To: Design
Subject: Kick-off, variable vacuum capacitor

Makers of RF matching cabinets for plasma tools need a motor-tuned variable vacuum capacitor that holds its setting and needs no pump. We expect to sell 2,000 a year. It is a premium product: a failure stops a production tool, so reliability comes before piece cost.

**Electrical**
- Tunes from 150 to 1,500 pF.
- Passes an 8 kV peak acceptance test.
- Carries 182 A rms at 13.56 MHz at the high end of the range.
- At least 40 mm over the surface between the live ends.

**Tuning**
- The cabinet's motor runs at up to 600 rpm. Running torque 0.6 N m at most.
- The motor may run on to either end stop with 1.2 N m.
- End to end within 2 s, and no more than 200 pF per turn.
- Holds its setting with the motor off, without backlash, in any attitude and up to 1,000 m altitude.
- Two million cycles over 80% of the travel.

**Room and mass**
- Diameter 140 mm at most, mass 5 kg at most.

**Fixed by the cabinet**
- Two terminal plates, with their facing sides 141 mm apart. Each takes six M4 screws on a 65 mm circle, reaching 7 mm into our unit.
- The plate at the fixed end is flat, so nothing may stand proud of that face. The plate at the drive end has a 58 mm opening.
- The motor coupling has a 6.35 mm bore with flats 5.5 mm apart and grips 10 mm of shaft. The shaft ends 41 mm beyond the drive terminal face.
- Clean cooling water is available at 1 l/min and up to 2 bar. The hoses need two ISO 228 G1/8 male ends with 60 degree cones, opposite each other on a 44 mm circle, 30 mm beyond the drive terminal face.

The unit works indoors and stays sealed for life. Processes and suppliers are open.

# The design

**What the numbers ask for**

The tuning range needs 1,350 pF of change. At 200 pF per turn that is at least seven turns, and 2 s at 600 rpm allows twenty. The vacuum has to stand 8 kV across the narrowest gap. I work to a mean field of 30 kV/mm at most, so no gap may fall below 0.27 mm. The 182 A has to reach a moving electrode inside a sealed vessel, and its heat has to come out again.

**Gap and stroke**

Two sets of nested copper cylinders slide into each other. I take a 0.4 mm gap, which gives 20 kV/mm at 8 kV. Twelve cylinders a side, with 0.3 mm walls and diameters from 71 to 103.2 mm, make 23 gaps at a mean diameter of 86.8 mm. Each millimetre of overlap gives 23 × 0.00885 × π × 86.8 / 0.4 = 139 pF.

A 0.8 mm gap would be easier to hold. The same band then has room for about 14 gaps and gives 42 pF per mm, so the stroke grows to 32 mm. The bellows, up to 67 mm long for a 10.5 mm stroke, would pass 200 mm, and the terminals are 141 mm apart. A 0.25 mm gap gives 32 kV/mm before any error in centring.

The stroke is 10.5 mm. At full capacitance every tip still has 2 mm to the opposite support.

**Getting the current in and the heat out**

A sliding seal would leak, so a bellows forms the moving vacuum wall. It also carries the current, on a copper coat over nickel alloy 625. Its 24 folds make a path about 300 mm long and 154 mm round. At about 0.96 mΩ per square that is 1.9 mΩ, or about 62 W at 182 A. Cooled only by conduction along its thin wall, its middle would rise by hundreds of kelvin, even with the copper coat. It therefore needs water behind it.

With one bellows, the screw and bearing would stand in that water. A second, inner bellows keeps them dry. A copper dip tube stands between the two, with 1 mm of radial room on each side. Water runs down inside it, washes the back of the moving support and returns past the outer folds. I allow 100 W in all, which warms 1 l/min by 1.4 K.

**Air as the return spring**

Air pushes the moving set inward with 0.1013 × 1,886 mm² = 191 N, and water at 2 bar adds 190 N. The bellows are unstrained 4 mm out from full capacitance, so their spring force runs from −106 to +173 N. Weight apart, the greatest thrust is 554 N and the least, without water, is 85 N. At 1,000 m, with plies 5% thick and the drive end down, about 36 N is left. The push never reverses, so there is no backlash and no return spring.

**Screw, nut and stops**

An M8 x 1 screw gives 139 pF per turn. A 2 mm lead would give 278, over the limit. A ball screw would run back under the thrust. The M8 x 1 thread has a lead angle of 2.5 degrees, and at a standing friction of 0.12 it holds about three times the back-driving torque. At a running friction of 0.1 it needs 554 N × 3.68 mm × 0.16 = 0.33 N m.

The screw is 17-4PH stainless, and the nut is tin bronze. The screw's hard coat isn't in the model yet. The nut needs no key, because the bellows are brazed at both ends and hold it. The full 1.2 N m shears the outer one by only 1 MPa.

At least capacitance the nut's flange meets a ledge in the bearing cap. At full capacitance it lands on the guide sleeve. Driven on with 1.2 N m, the thread pushes with about 2,050 N, which is at most 29 MPa on the smaller stop face. At full capacitance it also loads the shaft circlip, which DIN 471 rates at about 4 kN.

**Keeping 0.4 mm open**

A ground stem slides in a honed bronze sleeve with 0.03 mm of play over 65 mm, fully engaged at both ends of travel. The farthest electrode tip is 79 mm from the sleeve's middle, so it can swing 0.036 mm. Six metal fits between the two sets have 0.02 mm mean play each, or 0.06 mm of offset if all lean one way. About 0.30 mm remains before size tolerances and roundness. The cap clamps the sleeve's flange so that the sleeve cannot rock.

**Copper brazed to ceramic**

The insulator is an alumina tube, 125 mm outside, 108 mm inside and 46 mm long, which sets the path over its surface. Copper outgrows it by about 1 mm on the diameter at braze heat. Each collar's lip is 112.5 mm in a ground 113.5 mm register: loose when cold, just filling it at 780 °C. Behind it the collar is a 1.2 mm skirt, which yields as the joint cools.

**How the pieces are made at 2,000 a year**

- The collars are forged and then turned. Wide, thin parts cut from bar would waste most of the copper.
- The supports, water head, nipples, stem, sleeve, nut, screw and cap are turned. Each support's steps are cut in one chucking, so that they share an axis.
- The cylinders are rolled from one gauge of strip, butt-welded, sized and polished, so 24 diameters need no tooling for drawn tube.
- The insulator is pressed, fired, ground at its ends and registers, then glazed.
- The bellows are hydroformed, with welded cuffs that lap copper spigots by 3 mm.

**Bought parts**

A sealed stainless double-row angular contact bearing, 10 x 26 x 12 mm, takes the thrust. The shoulder of the screw rests on it. Two circlips and eight socket screws complete the list.

**Order of assembly**

1. Braze three units at 930 °C: fixed collar with exhaust tube, support and cylinders; stem with moving support and cylinders; head with dip tube and drive collar.
2. Braze the bellows and nipples at 850 °C and leak test the water space.
3. Braze both collars to the ceramic at 780 °C.
4. Fit sleeve and nut, so that the electrodes are guided and stopped before air loads them.
5. Pump, bake at 450 °C, pinch off the exhaust tube and silver the outside. Screw on the pinch cover.
6. Fit the screw, bearing and cap, which never see the bake.

**Check against the brief**

- **150 to 1,500 pF:** to be tested. Overlap alone gives about 1,450 pF at full; with the stray field I estimate 119 to 1,553 pF. The top margin is thin: gaps 0.015 mm wider on average use it up, so their tolerance must be worked out before release.
- **8 kV:** to be tested on every unit. I estimate that 99.9% keep 0.27 mm or more.
- **182 A:** to be tested.
- **Surface path:** met, 46 mm.
- **Running torque:** met when greased, 0.33 N m in the thread against 0.6, or 0.49 at a friction of 0.17, which leaves 0.11 for the bearing and its seals. Missed with a dry thread, 0.66 N m, so it must stay greased, through the hole in the cap; the interval is still to be set.
- **Stops at 1.2 N m:** met, 29 MPa at most on the faces and about half the circlip's rating.
- **Travel time and resolution:** met, 1.05 s and 139 pF per turn.
- **Holding, no backlash, any attitude, 1,000 m:** met by calculation, with 36 N left at worst.
- **Two million cycles:** to be tested. I estimate about six million for the bellows; wear of the drive nut, over about 780 km of sliding, is not worked out and must be before release.
- **Diameter and mass:** met, 125 mm and 4.48 kg.
- **Cabinet interfaces:** met. The terminal faces are 141 mm apart with M4 threads 8 mm deep; the shaft ends 41 mm and the hose ends 30 mm beyond the drive face. The pinch cover stays 2.5 mm behind the fixed terminal face, and what passes the drive plate fits within 55 mm.
- **Water at 2 bar:** to be tested. The outer bellows sees 3 bar. With its 61 mm of folds at full stretch, the usual rule for bellows allows 0.34 × π × 21.4 N/mm / 61 mm = 0.37 N/mm², or 3.7 bar, which already includes a factor of 2.25 against buckling sideways. Plies 5% thin leave 3.2 bar, so the supply must not exceed 2 bar.
- **Sealed for life:** to be tested with helium. The envelope cannot be repaired.
- **Cost:** not costed.

design.py (build123d, millimetres) builds the pieces and their assembly, and ends with product, the parts list, where each made piece names the folder of its shop programs. Its other words: bodies: what moves as one, the first standing still; joins: how the copies of a body hold; joints: a tree, each at 0 in the pose drawn; holds_by: the pair that keeps a setting, or hand, or load; stops: copies that meet at the end of a range; couples: gears, screws, belts and cables; springs: their two ends; order: each copy with the way it comes from, and how far; show: about six seconds of the product at work; stands: false if it is held, hung or bolted down; mounted: what a wall, door or bench holds; part_of: the larger machine; yearly: how many are made in a year; spec: the ratings, loads, sizes and flows of such a product; fills: oil, gas, sand, potting or vacuum in a vessel, not drawn; tolerances: datums, sizes and fits that matter, by piece.

FILE: design.py
"""Variable vacuum capacitor, 150 to 1500 pF, 8 kV peak test, water cooled. Each piece's z points to the drive end."""
from math import pi

from build123d import *


EDGE = 0.3  # broken edges and lead-ins
BRAZE_PLAY = 0.06  # on the diameter
CENTRING_PLAY = 0.02  # mean, of each metal fit between the two sets of electrodes; with the guide they leave 0.27 of the gap
SEAT = 1  # depth of a centring recess
ROLL = 10

# Envelope
CERAMIC_D, CERAMIC_L, CERAMIC_EDGE = 125, 46, 0.5
CERAMIC_BORE = 108
COLLAR_D, COLLAR_H, COLLAR_R = 113, 16.5, 1
FOOT_D, FOOT_T, FOOT_R = 124, 1, 2
SKIRT_BORE, COLLAR_FLOOR = 110.6, 6  # the thin skirt yields to the ceramic
REGISTER_D, REGISTER_DEPTH, LIP_D, LIP_H = 113.5, 2.5, 112.5, 2  # each collar's lip grows to fill the ground ceramic just at braze heat
RING_D, RING_BORE, RING_H, RING_EDGE = 73, 57, 12.5, 0.5
MOUNT_PCD, MOUNT_N, MOUNT_M = 65, 6, 4  # terminal faces: ISO 261 M4
MOUNT_DEPTH = 8
NECK_D, NECK_L = 75, 35.5
NECK_BORE = 70
HEAD_H = 14
HEAD_SPIGOT, HEAD_BORE, HEAD_RECESS, PLATE_D, PLATE_L = 3, 58, 11, 66, 11
COVER_D, COVER_AF, COVER_H, COVER_EDGE, COVER_TURN = 24, 22, 10, 1.2, 10
COVER_M, COVER_PITCH, COVER_SPIGOT, COVER_RELIEF_D, COVER_BORE, COVER_ROOF = 18, 1, 4, 16.6, 14, 1.5
EXHAUST_D, EXHAUST_WALL, EXHAUST_ROUND, EXHAUST_FLANGE_D, EXHAUST_SEAT = 8, 1, 5, 25, 0.5
PINCH_TAPER, PINCH_L, PINCH_W, PINCH_T = 5.5, 1.5, 12, 0.3  # the two walls are squeezed by 85%
PITCH = {2.5: 0.45, 3: 0.5, 4: 0.7}  # ISO 261 coarse

# Electrodes
PAIRS, FIRST_D, WALL, GAP, CYLINDER_L, TIP_R = 12, 71, 0.3, 0.4, 13, 0.1  # 139 pF a mm
STEP_D = 4 * (WALL + GAP)
MOVING_DS = [FIRST_D + k * STEP_D for k in range(PAIRS)]
FIXED_DS = [d + STEP_D / 2 for d in MOVING_DS]
STEP = 4 * WALL  # each cylinder is centred and held round by a turned step
SUPPORT_D, SUPPORT_BORE, SUPPORT_H = 106, 66, (PAIRS + 1) * STEP
HUB_L, HUB_H, POCKET_D, POCKET_DEPTH = 6.7, 22, 58, 15
STROKE, END_GAP = 10.5, 2  # about 120 to 1550 pF from stop to stop
SETTING = 7  # drawn this far out from full capacitance

# Bellows and water
OUTER_BELLOWS_D, OUTER_BELLOWS_BORE, INNER_BELLOWS_D, INNER_BELLOWS_BORE = 54, 44, 39, 30
OUTER_FREE, INNER_FREE = 4, 4  # each is unstrained this far out from full capacitance
CUFF_L, CUFF_PLAY = 3, 0.16  # the cuffs lap copper spigots, which close the play to 0.02 to 0.06 at braze heat
DIP_D, DIP_BORE, DIP_L = 42, 41, 41
GALLERY_L, RETURN_D, PLENUM_D, PLENUM_L = 7, 5, 31.5, 2  # the water leaves outside the dip tube and enters inside it
PORT_PCD, PORT_ANGLE, WATER_PCD, WATER_BORE, WATER_BAR = 44, 135, 36, 4, 2
SOCKET_D, SOCKET_DEPTH, CHAMBER_D, CHAMBER_DEPTH = 13, 9, 10, 2.5
NIPPLE_D, NIPPLE_L, NIPPLE_AF, NIPPLE_HEX_L, NIPPLE_RELIEF_D, NIPPLE_CONE_D = 11, 50, 10, 8, 8.3, 7.5
PORT_THREAD_D, PORT_PITCH, PORT_THREAD_L = 9.73, 0.907, 7  # ISO 228 G1/8 with the 60 degree cone of ISO 8434-6

# Drive
SLEEVE_D, SLEEVE_L, SLEEVE_SEAT_L, SLEEVE_RELIEF = 26, 63, 32, 0.4
SLEEVE_FLANGE_D, SLEEVE_FLANGE_T, SLEEVE_NIP = 30, 2, 0.05  # the cap clamps the flange
GUIDE_D, GUIDE_PLAY = 22, 0.03
STEM_BORE, STEM_SPIGOT_D, STEM_SPIGOT = 12, 18, 5
VENT_D, VENT_Z, GROOVE_W, GROOVE_DEPTH = 2, 3, 3, 0.8
NUT_L, NUT_FLANGE_D, NUT_FLANGE_T, SPIGOT_PLAY, CUP_D, CUP_DEPTH = 26, 25, 3, 0.05, 11, 1.5
NUT_PCD, NUT_N, NUT_ANGLE, NUT_M, NUT_HOLE, NUT_SCREW_L = 17, 4, 45, 2.5, 2.7, 8
LEAD_M, LEAD_PITCH, RELIEF_D, RELIEF_W, SHOULDER_D, SHOULDER_L = 8, 1, 6.4, 2, 13, 5.5  # self-locking
COUPLING_BORE, SHAFT_L, SHAFT_AF, FLAT_L = 6.35, 15, 5.5, 10  # 1/4 inch double-flat end for the motor coupling
SHAFT_D = COUPLING_BORE - 0.01  # ISO 286 g6
BEARING_BORE, BEARING_D, BEARING_W, BEARING_SPLIT = 10, 26, 12, 15.1  # ISO 15 size 3000
JOURNAL_D, JOURNAL_L, BEARING_SEAT_D = BEARING_BORE + 0.01, 14.5, BEARING_D - 0.01  # ISO 286 m5 and M7
SHAFT_GROOVE_D, SHAFT_CLIP_D, SHAFT_CLIP_T = 9.6, 13.2, 1  # DIN 471
BORE_GROOVE_D, BORE_CLIP_D, BORE_CLIP_T, CLIP_PLAY = 27.2, 21.6, 1.2, 0.1  # DIN 472
CAP_D, CAP_EDGE, CAP_BORE, CAP_HOLE, CAP_LEDGE, CAP_RIM, CAP_VENT_Z = 31, 1, 26, 22.5, 4, 3, 13
CAP_FLANGE_D, CAP_FLANGE_T, CAP_SLOT = 54, 4, 11.8
CAP_N, CAP_M, CAP_SCREW_HOLE, CAP_SCREW_L = 4, 3, 3.4, 12
TAP_PAST = 1.2  # thread beyond a screw's tip
SCREW_HEADS = {2.5: (4.5, 2), 3: (5.5, 2.5)}  # ISO 4762: head and key

# Heights in the water head, from its seam with the neck
FLOOR_Z = HEAD_H - HEAD_RECESS
DIP_Z = -PLATE_L - CUFF_L - GALLERY_L
RETURN_Z = DIP_Z + GALLERY_L / 2
INLET_Z = DIP_Z - CUFF_L
INNER_Z = INLET_Z - PLENUM_L

# Stations along the axis, from the fixed terminal face
S_SUPPORT = RING_H + COLLAR_FLOOR - SEAT
S_EXHAUST = S_SUPPORT - EXHAUST_SEAT
S_CERAMIC = RING_H + COLLAR_H
S_COLLAR = S_CERAMIC + CERAMIC_L
S_HEAD = S_COLLAR + COLLAR_H + NECK_L
S_HUB = S_SUPPORT + STEP + END_GAP + CYLINDER_L - HUB_L + SETTING
S_BELLOWS = S_HUB + HUB_H
S_STEM = S_BELLOWS + 2 * CUFF_L
S_CAP = S_HEAD + FLOOR_Z
S_SCREW = S_CAP + SLEEVE_FLANGE_T + NUT_FLANGE_T - NUT_L
S_NUT = S_SCREW + SETTING
S_NIPPLE = S_CAP - SOCKET_DEPTH
S_PORT = S_NIPPLE + NIPPLE_L
CAP_CEILING = SLEEVE_FLANGE_T + NUT_FLANGE_T + STROKE
CAP_SEAT = CAP_CEILING + CAP_LEDGE
CAP_H = CAP_SEAT + BEARING_W + CAP_RIM
S_BEARING = S_CAP + CAP_SEAT
OUTER_BELLOWS_L = S_HEAD - PLATE_L - S_BELLOWS
INNER_BELLOWS_L = S_HEAD + INNER_Z - S_BELLOWS - CUFF_L
STEM_L = S_NUT + NUT_L - NUT_FLANGE_T - S_STEM
SHOULDER_Z = S_BEARING + BEARING_W - S_SCREW
SCREW_L = SHOULDER_Z + SHOULDER_L + SHAFT_L
THREAD_L = SHOULDER_Z - JOURNAL_L - RELIEF_W
CAP_THREAD = CAP_SCREW_L - CAP_FLANGE_T + TAP_PAST
NUT_THREAD = NUT_SCREW_L - NUT_FLANGE_T + TAP_PAST


def boss(d, z0, z1, mode=Mode.ADD):
    with Locations((0, 0, (z0 + z1) / 2)):
        Cylinder(d / 2, abs(z1 - z0), mode=mode)


def bore(d, z0, z1):
    boss(d, z0, z1, Mode.SUBTRACT)


def core_depth(m, thread):
    """The tap drill goes two pitches past the thread."""
    return thread + 2 * PITCH[m]


def tapped(m, face, way, thread):
    bore(m, face, face + way * thread)
    bore(m - PITCH[m], face, face + way * core_depth(m, thread))


def cross_hole(d, z, r0, r1, angle=-90):
    with Locations(Rot(0, 0, angle) * Location((0, 0, z), (0, 90, 0))):
        bore(d, r0, r1)


def rims(builder, *places):
    """The circular edges at these (diameter, z)."""
    return [e for e in builder.edges().filter_by(GeomType.CIRCLE)
            if any(abs(2 * e.radius - d) + (e.arc_center - Vector(0, 0, z)).length < 1e-3 for d, z in places)]


def make_tube(outside, inside, length):
    with BuildPart() as tube:
        with BuildSketch():
            Circle(outside / 2)
            Circle(inside / 2, mode=Mode.SUBTRACT)
        extrude(amount=length)
    return tube.part


def make_insulator(stock=0):
    register = REGISTER_D - 2 * stock
    with BuildPart() as insulator:
        boss(CERAMIC_D, -stock, CERAMIC_L + stock)
        bore(CERAMIC_BORE, -stock, CERAMIC_L + stock)
        for end, ledge in ((-stock, REGISTER_DEPTH), (CERAMIC_L + stock, CERAMIC_L - REGISTER_DEPTH)):
            bore(register, end, ledge)
            chamfer(rims(insulator, (CERAMIC_D, end)), CERAMIC_EDGE + stock)
            chamfer(rims(insulator, (register, end)), CERAMIC_EDGE + 2 * stock)
            chamfer(rims(insulator, (CERAMIC_BORE, ledge)), CERAMIC_EDGE)
    return insulator.part


def make_fixed_collar():
    foot, floor = S_CERAMIC - FOOT_T, RING_H + COLLAR_FLOOR
    with BuildPart() as collar:
        boss(RING_D, 0, RING_H)
        boss(COLLAR_D, RING_H, foot)
        boss(FOOT_D, foot, S_CERAMIC)
        boss(LIP_D, S_CERAMIC, S_CERAMIC + LIP_H)
        bore(RING_BORE, 0, RING_H)
        bore(COVER_M, RING_H, floor)
        bore(EXHAUST_FLANGE_D, S_EXHAUST, floor)
        bore(SUPPORT_D, S_SUPPORT, floor)
        bore(SKIRT_BORE, floor, S_CERAMIC + LIP_H)
        chamfer(rims(collar, (LIP_D, S_CERAMIC + LIP_H)), EDGE)
        fillet(rims(collar, (COLLAR_D, foot)), FOOT_R)
        fillet(rims(collar, (COLLAR_D, RING_H), (RING_D, RING_H), (RING_BORE, RING_H), (SKIRT_BORE, floor)), COLLAR_R)
        chamfer(rims(collar, (RING_D, 0), (RING_BORE, 0)), RING_EDGE)
        with PolarLocations(MOUNT_PCD / 2, MOUNT_N):
            tapped(MOUNT_M, 0, 1, MOUNT_DEPTH)
    return collar.part


def make_drive_collar():
    top, floor = COLLAR_H + NECK_L, COLLAR_H - COLLAR_FLOOR
    with BuildPart() as collar:
        boss(FOOT_D, 0, FOOT_T)
        boss(COLLAR_D, FOOT_T, COLLAR_H)
        boss(NECK_D, COLLAR_H, top)
        boss(LIP_D, -LIP_H, 0)
        bore(SKIRT_BORE, -LIP_H, floor)
        bore(NECK_BORE, floor, top)
        chamfer(rims(collar, (LIP_D, -LIP_H)), EDGE)
        fillet(rims(collar, (COLLAR_D, FOOT_T)), FOOT_R)
        fillet(rims(collar, (COLLAR_D, COLLAR_H), (NECK_D, COLLAR_H), (SKIRT_BORE, floor), (NECK_BORE, floor)), COLLAR_R)
        chamfer(rims(collar, (NECK_D, top), (NECK_BORE, top)), RING_EDGE)
    return collar.part


def make_water_head():
    """Closes the neck, carries both bellows and the guide, and is the drive-end terminal."""
    socket, tip, cuff = FLOOR_Z - SOCKET_DEPTH, INNER_Z - CUFF_L, -PLATE_L - CUFF_L
    with BuildPart() as head:
        boss(RING_D, 0, HEAD_H)
        boss(NECK_BORE - CENTRING_PLAY, -HEAD_SPIGOT, 0)
        boss(PLATE_D, -PLATE_L, 0)
        boss(OUTER_BELLOWS_BORE - CUFF_PLAY, cuff, 0)
        boss(DIP_D, DIP_Z, 0)
        boss(DIP_BORE - BRAZE_PLAY, INLET_Z, 0)
        boss(PLENUM_D, INNER_Z, 0)
        boss(INNER_BELLOWS_BORE - CUFF_PLAY, tip, 0)
        bore(HEAD_BORE, FLOOR_Z, HEAD_H)
        bore(SLEEVE_D, tip, FLOOR_Z)
        chamfer(rims(head, (RING_D, HEAD_H), (RING_D, 0), (HEAD_BORE, HEAD_H), (SLEEVE_D, FLOOR_Z),
                     (NECK_BORE - CENTRING_PLAY, -HEAD_SPIGOT), (PLATE_D, -PLATE_L)), RING_EDGE)
        chamfer(rims(head, (OUTER_BELLOWS_BORE - CUFF_PLAY, cuff), (INNER_BELLOWS_BORE - CUFF_PLAY, tip)), EDGE)
        with PolarLocations(MOUNT_PCD / 2, MOUNT_N):  # as at the fixed end
            tapped(MOUNT_M, HEAD_H, -1, MOUNT_DEPTH)
        with PolarLocations(PORT_PCD / 2, CAP_N):
            tapped(CAP_M, FLOOR_Z, -1, CAP_THREAD)
        with PolarLocations(PORT_PCD / 2, 2, PORT_ANGLE):
            bore(SOCKET_D, socket, FLOOR_Z)
            bore(CHAMBER_D, socket - CHAMBER_DEPTH, socket)
        for angle, end in ((PORT_ANGLE, INLET_Z), (PORT_ANGLE + 180, DIP_Z)):
            with PolarLocations(WATER_PCD / 2, 1, angle):
                bore(WATER_BORE, end, socket)
        cross_hole(RETURN_D, RETURN_Z, WATER_PCD / 2, DIP_D / 2, PORT_ANGLE + 180)
    return head.part


def make_pinch_cover():
    with BuildPart() as cover:
        boss(COVER_D, -COVER_H, 0)
        boss(COVER_RELIEF_D, 0, COVER_PITCH)
        boss(COVER_M, COVER_PITCH, COVER_SPIGOT)
        bore(COVER_BORE, COVER_ROOF - COVER_H, COVER_SPIGOT)
        fillet(rims(cover, (COVER_D, -COVER_H)), COVER_EDGE)
        chamfer(rims(cover, (COVER_M, COVER_SPIGOT)), RING_EDGE)
        with BuildSketch():
            RegularPolygon(COVER_AF / 2, 6, major_radius=False)
        extrude(amount=COVER_H, both=True, mode=Mode.INTERSECT)
    return cover.part


def make_exhaust_blank(length):
    """Only the rim of its flange is brazed, well away from the pinch."""
    with BuildPart() as blank:
        boss(EXHAUST_FLANGE_D - BRAZE_PLAY, 0, EXHAUST_WALL)
        boss(EXHAUST_D, -length, 0)
        bore(EXHAUST_D - 2 * EXHAUST_WALL, -length, EXHAUST_WALL)
        fillet(rims(blank, (EXHAUST_D, 0)), EXHAUST_WALL)
    return blank.part


def make_exhaust_tube():
    """As pinched off: the walls meet, and run out cold-welded to a feather edge."""
    start, shut, tip = (Plane.XY.offset(-EXHAUST_ROUND - z) for z in (0, PINCH_TAPER, PINCH_TAPER + PINCH_L))
    with BuildPart() as tube:
        add(make_exhaust_blank(EXHAUST_ROUND))
        with BuildSketch(start):
            Circle(EXHAUST_D / 2)
        for plane, thickness in ((shut, 2 * EXHAUST_WALL), (tip, PINCH_T)):
            with BuildSketch(plane):
                Ellipse(PINCH_W / 2, thickness / 2)
        loft(ruled=True)
        with BuildSketch(start):
            Circle(EXHAUST_D / 2 - EXHAUST_WALL)
        with BuildSketch(shut.offset(PINCH_T)):
            Ellipse(PINCH_W / 2 - 2 * EXHAUST_WALL, PINCH_T / 2)
        loft(mode=Mode.SUBTRACT)
    return tube.part


def make_cylinder(d):
    """An electrode, rolled from strip and butt-welded; its edges are polished round against field emission."""
    with BuildPart() as cylinder:
        boss(d, 0, CYLINDER_L)
        bore(d - 2 * WALL, 0, CYLINDER_L)
        fillet(cylinder.edges().filter_by(GeomType.CIRCLE), TIP_R)
    return cylinder.part


def make_fixed_support():
    outside = SUPPORT_D - CENTRING_PLAY
    with BuildPart() as support:
        boss(outside, 0, SUPPORT_H)
        bore(SUPPORT_BORE, 0, SUPPORT_H)
        for k, d in enumerate(FIXED_DS, 1):
            bore(d + CENTRING_PLAY, k * STEP, SUPPORT_H)
        fillet(rims(support, (outside, SUPPORT_H)), COLLAR_R)
        chamfer(rims(support, (outside, 0)), EDGE)
    return support.part


def make_moving_support():
    """Its back is the end disc of both bellows."""
    seats, top = [d - 2 * WALL - CENTRING_PLAY for d in MOVING_DS], HUB_H + 2 * CUFF_L
    spigots = (OUTER_BELLOWS_BORE - CUFF_PLAY, top - CUFF_L), (INNER_BELLOWS_BORE - CUFF_PLAY, top)
    with BuildPart() as support:
        boss(seats[0], 0, HUB_H)
        for k, d in enumerate([*seats[1:], FIXED_DS[-1]]):
            boss(d, HUB_L + k * STEP, HUB_H)
        for d, z in spigots:
            boss(d, HUB_H, z)
        bore(POCKET_D, 0, POCKET_DEPTH)
        bore(STEM_SPIGOT_D, top - STEM_SPIGOT, top)
        fillet(rims(support, (FIXED_DS[-1], HUB_H), (seats[0], 0), (POCKET_D, 0), (POCKET_D, POCKET_DEPTH)), COLLAR_R)
        chamfer(rims(support, (STEM_SPIGOT_D, top), *spigots), EDGE)
    return support.part


def make_outer_bellows():
    """Vacuum wall and RF path."""
    return make_tube(OUTER_BELLOWS_D, OUTER_BELLOWS_BORE, OUTER_BELLOWS_L)  # the room that its folds and cuffs take


def make_inner_bellows():
    """Keeps the water from the drive."""
    return make_tube(INNER_BELLOWS_D, INNER_BELLOWS_BORE, INNER_BELLOWS_L)  # the room that its folds and cuffs take


def make_dip_tube():
    """Stands between the bellows: the water runs down inside it and returns past the outer folds."""
    return make_tube(DIP_D, DIP_BORE, DIP_L)


def make_water_nipple():
    """A second spanner holds its hexagon while the union is tightened."""
    thread, cone = NIPPLE_L - PORT_THREAD_L, (NIPPLE_CONE_D - WATER_BORE) / 2 * 3 ** 0.5
    with BuildPart() as nipple:
        boss(SOCKET_D - BRAZE_PLAY, 0, SOCKET_DEPTH - EDGE)
        boss(NIPPLE_D, 0, thread - RELIEF_W)
        with BuildSketch(Plane.XY.offset(thread - RELIEF_W)):
            Circle(NIPPLE_D)
            RegularPolygon(NIPPLE_AF / 2, 6, major_radius=False, mode=Mode.SUBTRACT)
        extrude(amount=-NIPPLE_HEX_L, mode=Mode.SUBTRACT)
        boss(NIPPLE_RELIEF_D, thread - RELIEF_W, thread)
        boss(PORT_THREAD_D, thread, NIPPLE_L)
        chamfer(rims(nipple, (SOCKET_D - BRAZE_PLAY, 0), (PORT_THREAD_D, NIPPLE_L)), RING_EDGE)
        bore(WATER_BORE, 0, NIPPLE_L)
        with Locations((0, 0, NIPPLE_L - cone / 2)):
            Cone(WATER_BORE / 2, NIPPLE_CONE_D / 2, cone, mode=Mode.SUBTRACT)
    return nipple.part


def make_stem(stock=0):
    """Its bore and the inner bellows breathe through the groove, which also oils the guide."""
    d, spigot = GUIDE_D - GUIDE_PLAY + stock, STEM_SPIGOT_D - CENTRING_PLAY
    with BuildPart() as stem:
        boss(d, 0, STEM_L)
        boss(spigot, EDGE - STEM_SPIGOT, 0)
        bore(STEM_BORE, -STEM_SPIGOT, STEM_L)
        chamfer(rims(stem, (d, STEM_L), (STEM_BORE, STEM_L), (spigot, EDGE - STEM_SPIGOT)), EDGE)
        with PolarLocations(NUT_PCD / 2, NUT_N, NUT_ANGLE):
            tapped(NUT_M, STEM_L, -1, NUT_THREAD)
        with Locations((0, -GUIDE_D / 2, STEM_L / 2)):
            Box(GROOVE_W, 2 * GROOVE_DEPTH, STEM_L, mode=Mode.SUBTRACT)
        cross_hole(VENT_D, VENT_Z, 0, d)
    return stem.part


def make_guide_sleeve(stock=0):
    """At full capacitance the nut lands on its flange."""
    seat, shank, flange = SLEEVE_D - CENTRING_PLAY, SLEEVE_D - SLEEVE_RELIEF, SLEEVE_FLANGE_D - SPIGOT_PLAY
    with BuildPart() as sleeve:
        boss(flange, 0, SLEEVE_FLANGE_T)
        boss(seat, -SLEEVE_SEAT_L, 0)
        boss(shank, -SLEEVE_L, -SLEEVE_SEAT_L)
        with Locations((0, 0, -SLEEVE_SEAT_L - SEAT / 2)):
            Cone(shank / 2, seat / 2, SEAT)
        bore(GUIDE_D - stock, -SLEEVE_L, SLEEVE_FLANGE_T)
        chamfer(rims(sleeve, (shank, -SLEEVE_L), (GUIDE_D - stock, -SLEEVE_L),
                     (flange, SLEEVE_FLANGE_T), (GUIDE_D - stock, SLEEVE_FLANGE_T)), EDGE)
    return sleeve.part


def make_drive_nut():
    """The cup in its mouth holds lubricant on the thread."""
    d = STEM_BORE - SPIGOT_PLAY
    with BuildPart() as nut:
        boss(d, 0, NUT_L)
        boss(NUT_FLANGE_D, NUT_L - NUT_FLANGE_T, NUT_L)
        bore(LEAD_M, 0, NUT_L)
        bore(CUP_D, NUT_L - CUP_DEPTH, NUT_L)
        chamfer(rims(nut, (d, 0), (NUT_FLANGE_D, NUT_L)), EDGE)
        with PolarLocations(NUT_PCD / 2, NUT_N, NUT_ANGLE):
            bore(NUT_HOLE, NUT_L - NUT_FLANGE_T, NUT_L)
    return nut.part


def make_lead_screw(grooved=True):
    """Hangs on the bearing by its shoulder; the circlip is loaded only at the full-capacitance stop."""
    journal, clip, shaft = SHOULDER_Z - JOURNAL_L, SHOULDER_Z - BEARING_W, SCREW_L - SHAFT_L
    with BuildPart() as screw:
        boss(LEAD_M, 0, journal)
        boss(JOURNAL_D, journal, SHOULDER_Z)
        boss(SHOULDER_D, SHOULDER_Z, shaft)
        boss(SHAFT_D, shaft, SCREW_L)
        chamfer(rims(screw, (JOURNAL_D, journal), (SHOULDER_D, shaft), (SHAFT_D, SCREW_L)), EDGE)
        if grooved:
            chamfer(rims(screw, (LEAD_M, 0)), (LEAD_M - RELIEF_D) / 2)
            for d, z0, z1 in ((RELIEF_D, THREAD_L, journal), (SHAFT_GROOVE_D, clip - SHAFT_CLIP_T - CLIP_PLAY, clip)):
                bore(SHOULDER_D, z0, z1)
                boss(d, z0, z1)
        with BuildSketch(Plane.XY.offset(SCREW_L)):
            Circle(SHAFT_D)
            Rectangle(2 * SHAFT_D, SHAFT_AF, mode=Mode.SUBTRACT)
        extrude(amount=-FLAT_L, mode=Mode.SUBTRACT)
    return screw.part


def make_bearing_cap(grooved=True):
    """Its ledge carries the bearing, and stops the nut's rim at least capacitance, clear of the screw heads."""
    clip = CAP_SEAT + BEARING_W
    with BuildPart() as cap:
        boss(CAP_FLANGE_D, 0, CAP_FLANGE_T)
        boss(CAP_D, CAP_FLANGE_T, CAP_H)
        bore(SLEEVE_FLANGE_D, 0, SLEEVE_FLANGE_T - SLEEVE_NIP)
        bore(CAP_BORE, 0, CAP_CEILING)
        bore(CAP_HOLE, 0, CAP_H)
        bore(BEARING_SEAT_D, CAP_SEAT, CAP_H)
        if grooved:
            bore(BORE_GROOVE_D, clip, clip + BORE_CLIP_T + CLIP_PLAY)
        chamfer(rims(cap, (CAP_D, CAP_H)), CAP_EDGE)
        fillet(rims(cap, (CAP_D, CAP_FLANGE_T)), RING_EDGE)
        chamfer(rims(cap, (CAP_FLANGE_D, 0), (CAP_FLANGE_D, CAP_FLANGE_T), (BEARING_SEAT_D, CAP_H), (SLEEVE_FLANGE_D, 0)), EDGE)
        with PolarLocations(PORT_PCD / 2, CAP_N):
            bore(CAP_SCREW_HOLE, 0, CAP_FLANGE_T)
        with BuildSketch(), PolarLocations(PORT_PCD / 2 + CAP_SLOT / 2, 2, PORT_ANGLE):
            SlotCenterToCenter(CAP_SLOT, CAP_SLOT)
        extrude(amount=CAP_FLANGE_T, mode=Mode.SUBTRACT)
        cross_hole(VENT_D, CAP_VENT_Z, 0, CAP_D)  # an oiler's needle reaches the thread through it, over the terminal face
    return cap.part


def make_bearing_ring(outside, inside, seat):
    with BuildPart() as ring:
        boss(outside, 0, BEARING_W)
        bore(inside, 0, BEARING_W)
        chamfer(rims(ring, (seat, 0), (seat, BEARING_W)), EDGE)
    return ring.part


def make_circlip(groove, free, thickness):
    """An open ring from the groove's floor to its free edge."""
    with BuildPart() as clip:  # without its eyes
        add(make_tube(max(groove, free), min(groove, free), thickness))
        with Locations((groove / 2, 0, 0)):
            Box(groove, groove / 5, 2 * thickness, mode=Mode.SUBTRACT)
    return clip.part


def make_socket_screw(m, length):
    head, key = SCREW_HEADS[m]
    with BuildPart() as screw:
        boss(m, -length, 0)
        boss(head, 0, m)
        chamfer(rims(screw, (head, m), (m, -length)), m / 10)
        with BuildSketch(Plane.XY.offset(m)):
            RegularPolygon(key / 2, 6, major_radius=False)
        extrude(amount=-0.55 * m, mode=Mode.SUBTRACT)
    return screw.part


def at(station, pcd=0, angle=0):
    return Location((0, station, CERAMIC_D / 2), (-90, 0, ROLL + angle)) * Pos(pcd / 2, 0, 0)


def point(*place):
    return [round(v, 3) for v in at(*place).position]


if __name__ == "__main__":
    nut_screw, cap_screw = make_socket_screw(NUT_M, NUT_SCREW_L), make_socket_screw(CAP_M, CAP_SCREW_L)
    nipple = make_water_nipple()
    fixed = [at(S_SUPPORT + (k + 1) * STEP) * make_cylinder(d) for k, d in enumerate(FIXED_DS)]
    moving = [at(S_HUB + HUB_L + k * STEP - CYLINDER_L) * make_cylinder(d) for k, d in enumerate(MOVING_DS)]
    assembly = Compound(children=[
        at(0) * make_fixed_collar(),  # Fixed collar-1
        at(S_CERAMIC) * make_insulator(),  # Insulator-1
        at(S_COLLAR) * make_drive_collar(),  # Drive collar-1
        at(S_HEAD) * make_water_head(),  # Water head-1
        at(RING_H, 0, COVER_TURN) * make_pinch_cover(),  # Pinch cover-1
        at(S_EXHAUST) * make_exhaust_tube(),  # Exhaust tube-1
        at(S_SUPPORT) * make_fixed_support(),  # Fixed support-1
        fixed[0],  # Fixed electrode A-1
        fixed[1],  # Fixed electrode B-1
        fixed[2],  # Fixed electrode C-1
        fixed[3],  # Fixed electrode D-1
        fixed[4],  # Fixed electrode E-1
        fixed[5],  # Fixed electrode F-1
        fixed[6],  # Fixed electrode G-1
        fixed[7],  # Fixed electrode H-1
        fixed[8],  # Fixed electrode I-1
        fixed[9],  # Fixed electrode J-1
        fixed[10],  # Fixed electrode K-1
        fixed[11],  # Fixed electrode L-1
        at(S_HUB) * make_moving_support(),  # Moving support-1
        moving[0],  # Moving electrode A-1
        moving[1],  # Moving electrode B-1
        moving[2],  # Moving electrode C-1
        moving[3],  # Moving electrode D-1
        moving[4],  # Moving electrode E-1
        moving[5],  # Moving electrode F-1
        moving[6],  # Moving electrode G-1
        moving[7],  # Moving electrode H-1
        moving[8],  # Moving electrode I-1
        moving[9],  # Moving electrode J-1
        moving[10],  # Moving electrode K-1
        moving[11],  # Moving electrode L-1
        at(S_BELLOWS) * make_outer_bellows(),  # Outer bellows-1
        at(S_BELLOWS + CUFF_L) * make_inner_bellows(),  # Inner bellows-1
        at(S_HEAD + DIP_Z - DIP_L) * make_dip_tube(),  # Dip tube-1
        *[at(S_NIPPLE, PORT_PCD, PORT_ANGLE + 180 * k) * nipple for k in range(2)],  # Water nipple
        at(S_STEM) * make_stem(),  # Stem-1
        at(S_CAP) * make_guide_sleeve(),  # Guide sleeve-1
        at(S_NUT) * make_drive_nut(),  # Drive nut-1
        *[at(S_NUT + NUT_L, NUT_PCD, NUT_ANGLE + 360 / NUT_N * k) * nut_screw for k in range(NUT_N)],  # Nut screw
        at(S_SCREW) * make_lead_screw(),  # Lead screw-1
        at(S_CAP) * make_bearing_cap(),  # Bearing cap-1
        *[at(S_CAP + CAP_FLANGE_T, PORT_PCD, 360 / CAP_N * k) * cap_screw for k in range(CAP_N)],  # Cap screw
        at(S_BEARING) * make_bearing_ring(BEARING_D, BEARING_SPLIT, BEARING_D),  # Bearing outer ring-1
        at(S_BEARING) * make_bearing_ring(BEARING_SPLIT, BEARING_BORE, BEARING_BORE),  # Bearing inner ring-1
        at(S_BEARING - SHAFT_CLIP_T) * make_circlip(SHAFT_GROOVE_D, SHAFT_CLIP_D, SHAFT_CLIP_T),  # Shaft circlip-1
        at(S_BEARING + BEARING_W) * make_circlip(BORE_GROOVE_D, BORE_CLIP_D, BORE_CLIP_T),  # Bore circlip-1
    ])

OUT, IN = [0, 1, 0], [0, -1, 0]
LETTERS = "ABCDEFGHIJKL"
FIXED, MOVING = ([f"{side} electrode {c}-1" for c in LETTERS] for side in ("Fixed", "Moving"))
NUT_SCREWS = [f"Nut screw-{k + 1}" for k in range(NUT_N)]
CAP_SCREWS = [f"Cap screw-{k + 1}" for k in range(CAP_N)]
NIPPLES = ["Water nipple-1", "Water nipple-2"]
COPPER, STAINLESS = "copper OFHC", "stainless steel"
BEARING = f"stainless double-row angular contact ball bearing 3000-2RS, FKM seals, {BEARING_BORE} x {BEARING_D} x {BEARING_W}"
OUTER_AREA = pi * (OUTER_BELLOWS_D + OUTER_BELLOWS_BORE) ** 2 / 16
INNER_AREA = pi * (INNER_BELLOWS_D + INNER_BELLOWS_BORE) ** 2 / 16
OUTER_RATE, INNER_RATE = 21.4, 5.2  # N/mm
PRESSURE_FORCE = 0.1013 * OUTER_AREA + 0.1 * WATER_BAR * (OUTER_AREA - INNER_AREA)  # newtons, of air and water
THRUST = round(PRESSURE_FORCE + OUTER_RATE * (STROKE - OUTER_FREE) + INNER_RATE * (STROKE - INNER_FREE))  # at least capacitance


def made(name, material, finish, **more):
    return {name: {"folder": name.lower().replace(" ", "_"), "material": material, "finish": finish, **more}}


def thread(male, d, pitch, z0, z1):
    return {"male": male, "d": d, "pitch": pitch, "from": [0, 0, z0], "to": [0, 0, z1]}


def stainless(name, grade="steel 304", **more):
    return {"bought": name, "material": f"stainless {grade}", "finish": STAINLESS, **more}


def fit(size, d, z):
    return {"at": [d / 2, 0, z], "size": size}


def nip(z):
    """A face of the clamp on the sleeve's flange."""
    return {"at": [(CAP_BORE + SLEEVE_FLANGE_D) / 4, 0, z], "place": 0.02}


def put(way, travel, *copies):
    return {"put": list(copies), "from": way, "travel": travel}


product = {
    "name": "Variable vacuum capacitor, 150 to 1500 pF, 8 kV",
    "yearly": 2000,
    "part_of": "RF matching network",
    "stands": False,
    "mounted": ["Fixed collar-1", "Water head-1"],
    "pieces": {
        **made("Fixed collar", COPPER, "silver", threads=[thread(False, COVER_M, COVER_PITCH, RING_H, S_EXHAUST)]),
        **made("Insulator", "ceramic Al2O3", "white ceramic"),
        **made("Drive collar", COPPER, "silver"),
        **made("Water head", COPPER, "silver"),
        **made("Pinch cover", "brass C360", "silver", threads=[thread(True, COVER_M, COVER_PITCH, COVER_PITCH, COVER_SPIGOT)]),
        **made("Exhaust tube", COPPER, "copper", set=True),
        **made("Fixed support", COPPER, "copper"),
        **made("Moving support", COPPER, "copper"),
        **{name: piece for copy in FIXED + MOVING for name, piece in made(copy[:-2], COPPER, "copper").items()},
        **made("Outer bellows", "nickel alloy 625", "copper"),
        **made("Inner bellows", "nickel alloy 625", "nickel"),
        **made("Dip tube", COPPER, "copper"),
        **made("Water nipple", "stainless steel 316L", STAINLESS,
               threads=[thread(True, PORT_THREAD_D, PORT_PITCH, NIPPLE_L - PORT_THREAD_L, NIPPLE_L)]),
        **made("Stem", "stainless steel 304L", STAINLESS),
        **made("Guide sleeve", "bronze CuSn12", "bronze"),
        **made("Drive nut", "bronze CuSn12", "bronze", threads=[thread(False, LEAD_M, LEAD_PITCH, 0, NUT_L - CUP_DEPTH)]),
        **made("Lead screw", "stainless steel 17-4PH", STAINLESS, threads=[thread(True, LEAD_M, LEAD_PITCH, 0, THREAD_L)]),
        **made("Bearing cap", "aluminium 6061-T6", "aluminium"),
        "Bearing outer ring": stainless(BEARING, "steel 440C", grams=17),
        "Bearing inner ring": stainless(BEARING, "steel 440C", grams=7),
        "Shaft circlip": stainless(f"circlip DIN 471 {BEARING_BORE} x {SHAFT_CLIP_T}", "spring steel 301", grams=0.3, flexible=True),
        "Bore circlip": stainless(f"circlip DIN 472 {BEARING_D} x {BORE_CLIP_T}", "spring steel 301", grams=1.6, flexible=True),
        "Nut screw": stainless(f"ISO4762 M{NUT_M}x{NUT_SCREW_L}"),  # nut and cap screws get thread locker after the bake
        "Cap screw": stainless(f"ISO4762 M{CAP_M}x{CAP_SCREW_L}"),
    },
    "tolerances": {piece: {"features": features} for piece, features in {  # ISO 286: all that centres one set of electrodes in the other
        "Fixed support": [fit("js7", SUPPORT_D - CENTRING_PLAY, SEAT),
                          *[fit("JS7", d + CENTRING_PLAY, (k + 0.5) * STEP) for k, d in enumerate(FIXED_DS, 1)]],
        "Fixed collar": [fit("JS7", SUPPORT_D, S_SUPPORT + SEAT / 2), fit("js7", LIP_D, S_CERAMIC + LIP_H / 2)],
        "Insulator": [fit("JS6", REGISTER_D, z) for z in (LIP_H, CERAMIC_L - LIP_H)],
        "Drive collar": [fit("js7", LIP_D, -LIP_H / 2), fit("JS7", NECK_BORE, NECK_L)],
        "Water head": [fit("js7", NECK_BORE - CENTRING_PLAY, -HEAD_SPIGOT / 2), fit("JS7", SLEEVE_D, 0)],
        "Bearing cap": [nip(SLEEVE_FLANGE_T - SLEEVE_NIP)],
        "Guide sleeve": [nip(SLEEVE_FLANGE_T), fit("js7", SLEEVE_D - CENTRING_PLAY, -SLEEVE_SEAT_L / 2), fit("JS6", GUIDE_D, 0)],
        "Stem": [fit("js6", GUIDE_D - GUIDE_PLAY, STEM_L / 2), fit("js7", STEM_SPIGOT_D - CENTRING_PLAY, -STEM_SPIGOT / 2)],
        "Moving support": [fit("JS7", STEM_SPIGOT_D, HUB_H + CUFF_L),
                           *[fit("js7", d - 2 * WALL - CENTRING_PLAY, HUB_L + (k - 0.5) * STEP) for k, d in enumerate(MOVING_DS)]],
    }.items()},
    "bodies": {
        "envelope": ["Fixed collar-1"],
        "electrode": ["Moving support-1", *MOVING, "Stem-1", "Drive nut-1", *NUT_SCREWS],
        "screw": ["Lead screw-1", "Bearing inner ring-1", "Shaft circlip-1"],
    },
    "joins": [  # braze: in a vacuum furnace; its rings of filler are not drawn
        *[[copy, "Fixed collar-1", "braze"] for copy in ("Insulator-1", "Exhaust tube-1", "Fixed support-1")],
        *[[copy, "Drive collar-1", "braze"] for copy in ("Insulator-1", "Water head-1")],
        *[[copy, "Water head-1", "braze"] for copy in ("Outer bellows-1", "Inner bellows-1", "Dip tube-1", *NIPPLES)],
        *[[copy, "Fixed support-1", "braze"] for copy in FIXED],
        *[[copy, "Moving support-1", "braze"] for copy in (*MOVING, "Stem-1")],
        # the bellows' other cuffs are brazed on the moving support's spigots, and listed under springs
        # they also keep the nut from turning: 1.2 N m shears the outer bellows by only 1 MPa
        ["Bearing outer ring-1", "Bearing cap-1", "press"],
        ["Bearing inner ring-1", "Lead screw-1", "press"],
        ["Shaft circlip-1", "Lead screw-1", "snap"],
        ["Bore circlip-1", "Bearing cap-1", "snap"],
    ],
    "joints": [
        {"name": "tune", "type": "hinge", "on": "envelope", "moves": "screw", "at": point(S_BEARING + BEARING_W / 2), "axis": IN,
         "range": [-SETTING * 360 / LEAD_PITCH, (STROKE - SETTING) * 360 / LEAD_PITCH],
         "holds_by": ["Drive nut-1", "Lead screw-1"]},  # the thread locks itself under the air's steady push
        {"name": "stroke", "type": "slide", "on": "envelope", "moves": "electrode", "at": point(S_NUT), "axis": OUT,
         "range": [-SETTING, STROKE - SETTING]},
    ],
    "couples": [{"follows": "stroke", "drive": "tune", "ratio": LEAD_PITCH / 360, "between": ["Drive nut-1", "Lead screw-1"]}],
    "stops": [  # neither face turns, so the screw backs off with less torque than it ran on with
        {"joint": "stroke", "at": -SETTING, "between": ["Drive nut-1", "Guide sleeve-1"]},
        {"joint": "stroke", "at": STROKE - SETTING, "between": ["Drive nut-1", "Bearing cap-1"]},
    ],
    "springs": [
        {"copy": "Outer bellows-1", "from": ["envelope", point(S_HEAD - PLATE_L)], "to": ["electrode", point(S_BELLOWS)]},
        {"copy": "Inner bellows-1", "from": ["envelope", point(S_HEAD + INNER_Z)], "to": ["electrode", point(S_BELLOWS + CUFF_L)]},
    ],
    "fills": [{"in": "Insulator-1", "of": "vacuum", "litres": 0.5}],  # in the whole envelope, outside the outer bellows
    "order": [  # three furnace runs with ever cooler fillers; in each, every loose piece lies on a shoulder by its weight
        {"put": ["Fixed collar-1"]},
        put(OUT, 30, "Exhaust tube-1"),
        put(OUT, 20, "Fixed support-1"),
        *[put(OUT, 30, copy) for copy in FIXED],  # brazed at 930 C, tips up in an oxidised stainless comb, then gauged
        put(OUT, 40, "Insulator-1"),
        {"group": "head", "steps": [
            {"put": ["Water head-1"]},
            put(IN, 20, "Dip tube-1"),
            put(IN, 80, "Drive collar-1")]},  # brazed at 930 C, standing on the head
        {"group": "drive end", "steps": [
            {"put": ["Stem-1"]},
            put(IN, 20, "Moving support-1"),
            *[put(IN, 30, copy) for copy in MOVING],  # brazed at 930 C, tips up in an oxidised stainless comb, then gauged and turned over
            put(OUT, 90, "Inner bellows-1"),
            put(OUT, 90, "Outer bellows-1"),
            put(OUT, 90, "@head"),
            put(OUT, 30, *NIPPLES)]},  # brazed at 850 C, an oxidised stainless bush guiding the stem; then the water space is leak tested
        put(OUT, 60, "@drive end"),  # both collars are brazed to the ceramic at 780 C; a jig centres them until their lips bear
        put(OUT, 100, "Guide sleeve-1"),
        put(OUT, 60, "Drive nut-1"),
        put(OUT, 50, *NUT_SCREWS),  # guided and stopped, it is now pumped, baked, pinched off and silvered
        put(IN, 20, "Pinch cover-1"),
        {"group": "drive", "steps": [
            {"put": ["Lead screw-1"]},
            put(IN, 60, "Bearing outer ring-1", "Bearing inner ring-1"),
            put(IN, 50, "Shaft circlip-1"),
            put(IN, 60, "Bearing cap-1"),
            put(OUT, 30, "Bore circlip-1")]},
        put(OUT, 70, "@drive"),  # the screw is greased and wound into the nut
        put(OUT, 60, *CAP_SCREWS),
    ],
    "show": [
        {"move": {"tune": -SETTING * 360 / LEAD_PITCH}, "seconds": 1.5},
        {"move": {"tune": (STROKE - SETTING) * 360 / LEAD_PITCH}, "seconds": 3},
        {"move": {"tune": 0}, "seconds": 1.5},
    ],
    "spec": {
        "size": [CERAMIC_D, S_SCREW + SCREW_L, CERAMIC_D],
        "grams": 4480,
        "picofarads": [150, 1500], "test_kv": 8, "working_kv": 4.8, "amps_rms": 182, "mhz": 13.56,
        "rpm": 600, "mbar": 1e-7, "range_c": [5, 125], "bar": WATER_BAR,
        "watts": 100,  # the RF loss that the water carries off; it has no supply
        "bake_c": 450,  # before cover, screw and bearing are fitted
        "vacuum": ["Fixed collar-1", "Insulator-1", "Drive collar-1", "Water head-1", "Outer bellows-1", "Exhaust tube-1",
                   "Fixed support-1", "Moving support-1", *FIXED, *MOVING],
        "wetted": [*NIPPLES, "Dip tube-1", "Water head-1", "Outer bellows-1", "Inner bellows-1", "Moving support-1"],
        "meets": ["water"],
        "mates": [
            ["Fixed collar-1", f"PCD {MOUNT_PCD}", point(0), IN],
            ["Water head-1", f"PCD {MOUNT_PCD}", point(S_HEAD + HEAD_H), OUT],
            *[[copy, "G1/8", point(S_PORT, PORT_PCD, PORT_ANGLE + 180 * k), OUT] for k, copy in enumerate(NIPPLES)],
            ["Lead screw-1", f"shaft {COUPLING_BORE}", point(S_SCREW + SCREW_L), OUT],
        ],
        "flows": [{"of": "water", "bar": WATER_BAR, "bore": WATER_BORE,
                   "in": point(S_PORT - 2, PORT_PCD, PORT_ANGLE), "out": point(S_PORT - 2, PORT_PCD, PORT_ANGLE + 180)}],
        "work": [{"drive": "tune", "by": "motor", "out": "stroke", "travel": STROKE, "newtons": THRUST, "rated": 600}],  # the matching network's motor
        "loads": [{"on": "Moving support-1", "newtons": THRUST, "way": IN, "at": point(S_STEM)},
                  {"in": "Outer bellows-1", "bar": WATER_BAR + 1},  # water inside, vacuum outside
                  {"joint": "tune", "newton_metres": 1.2}],
    },
}
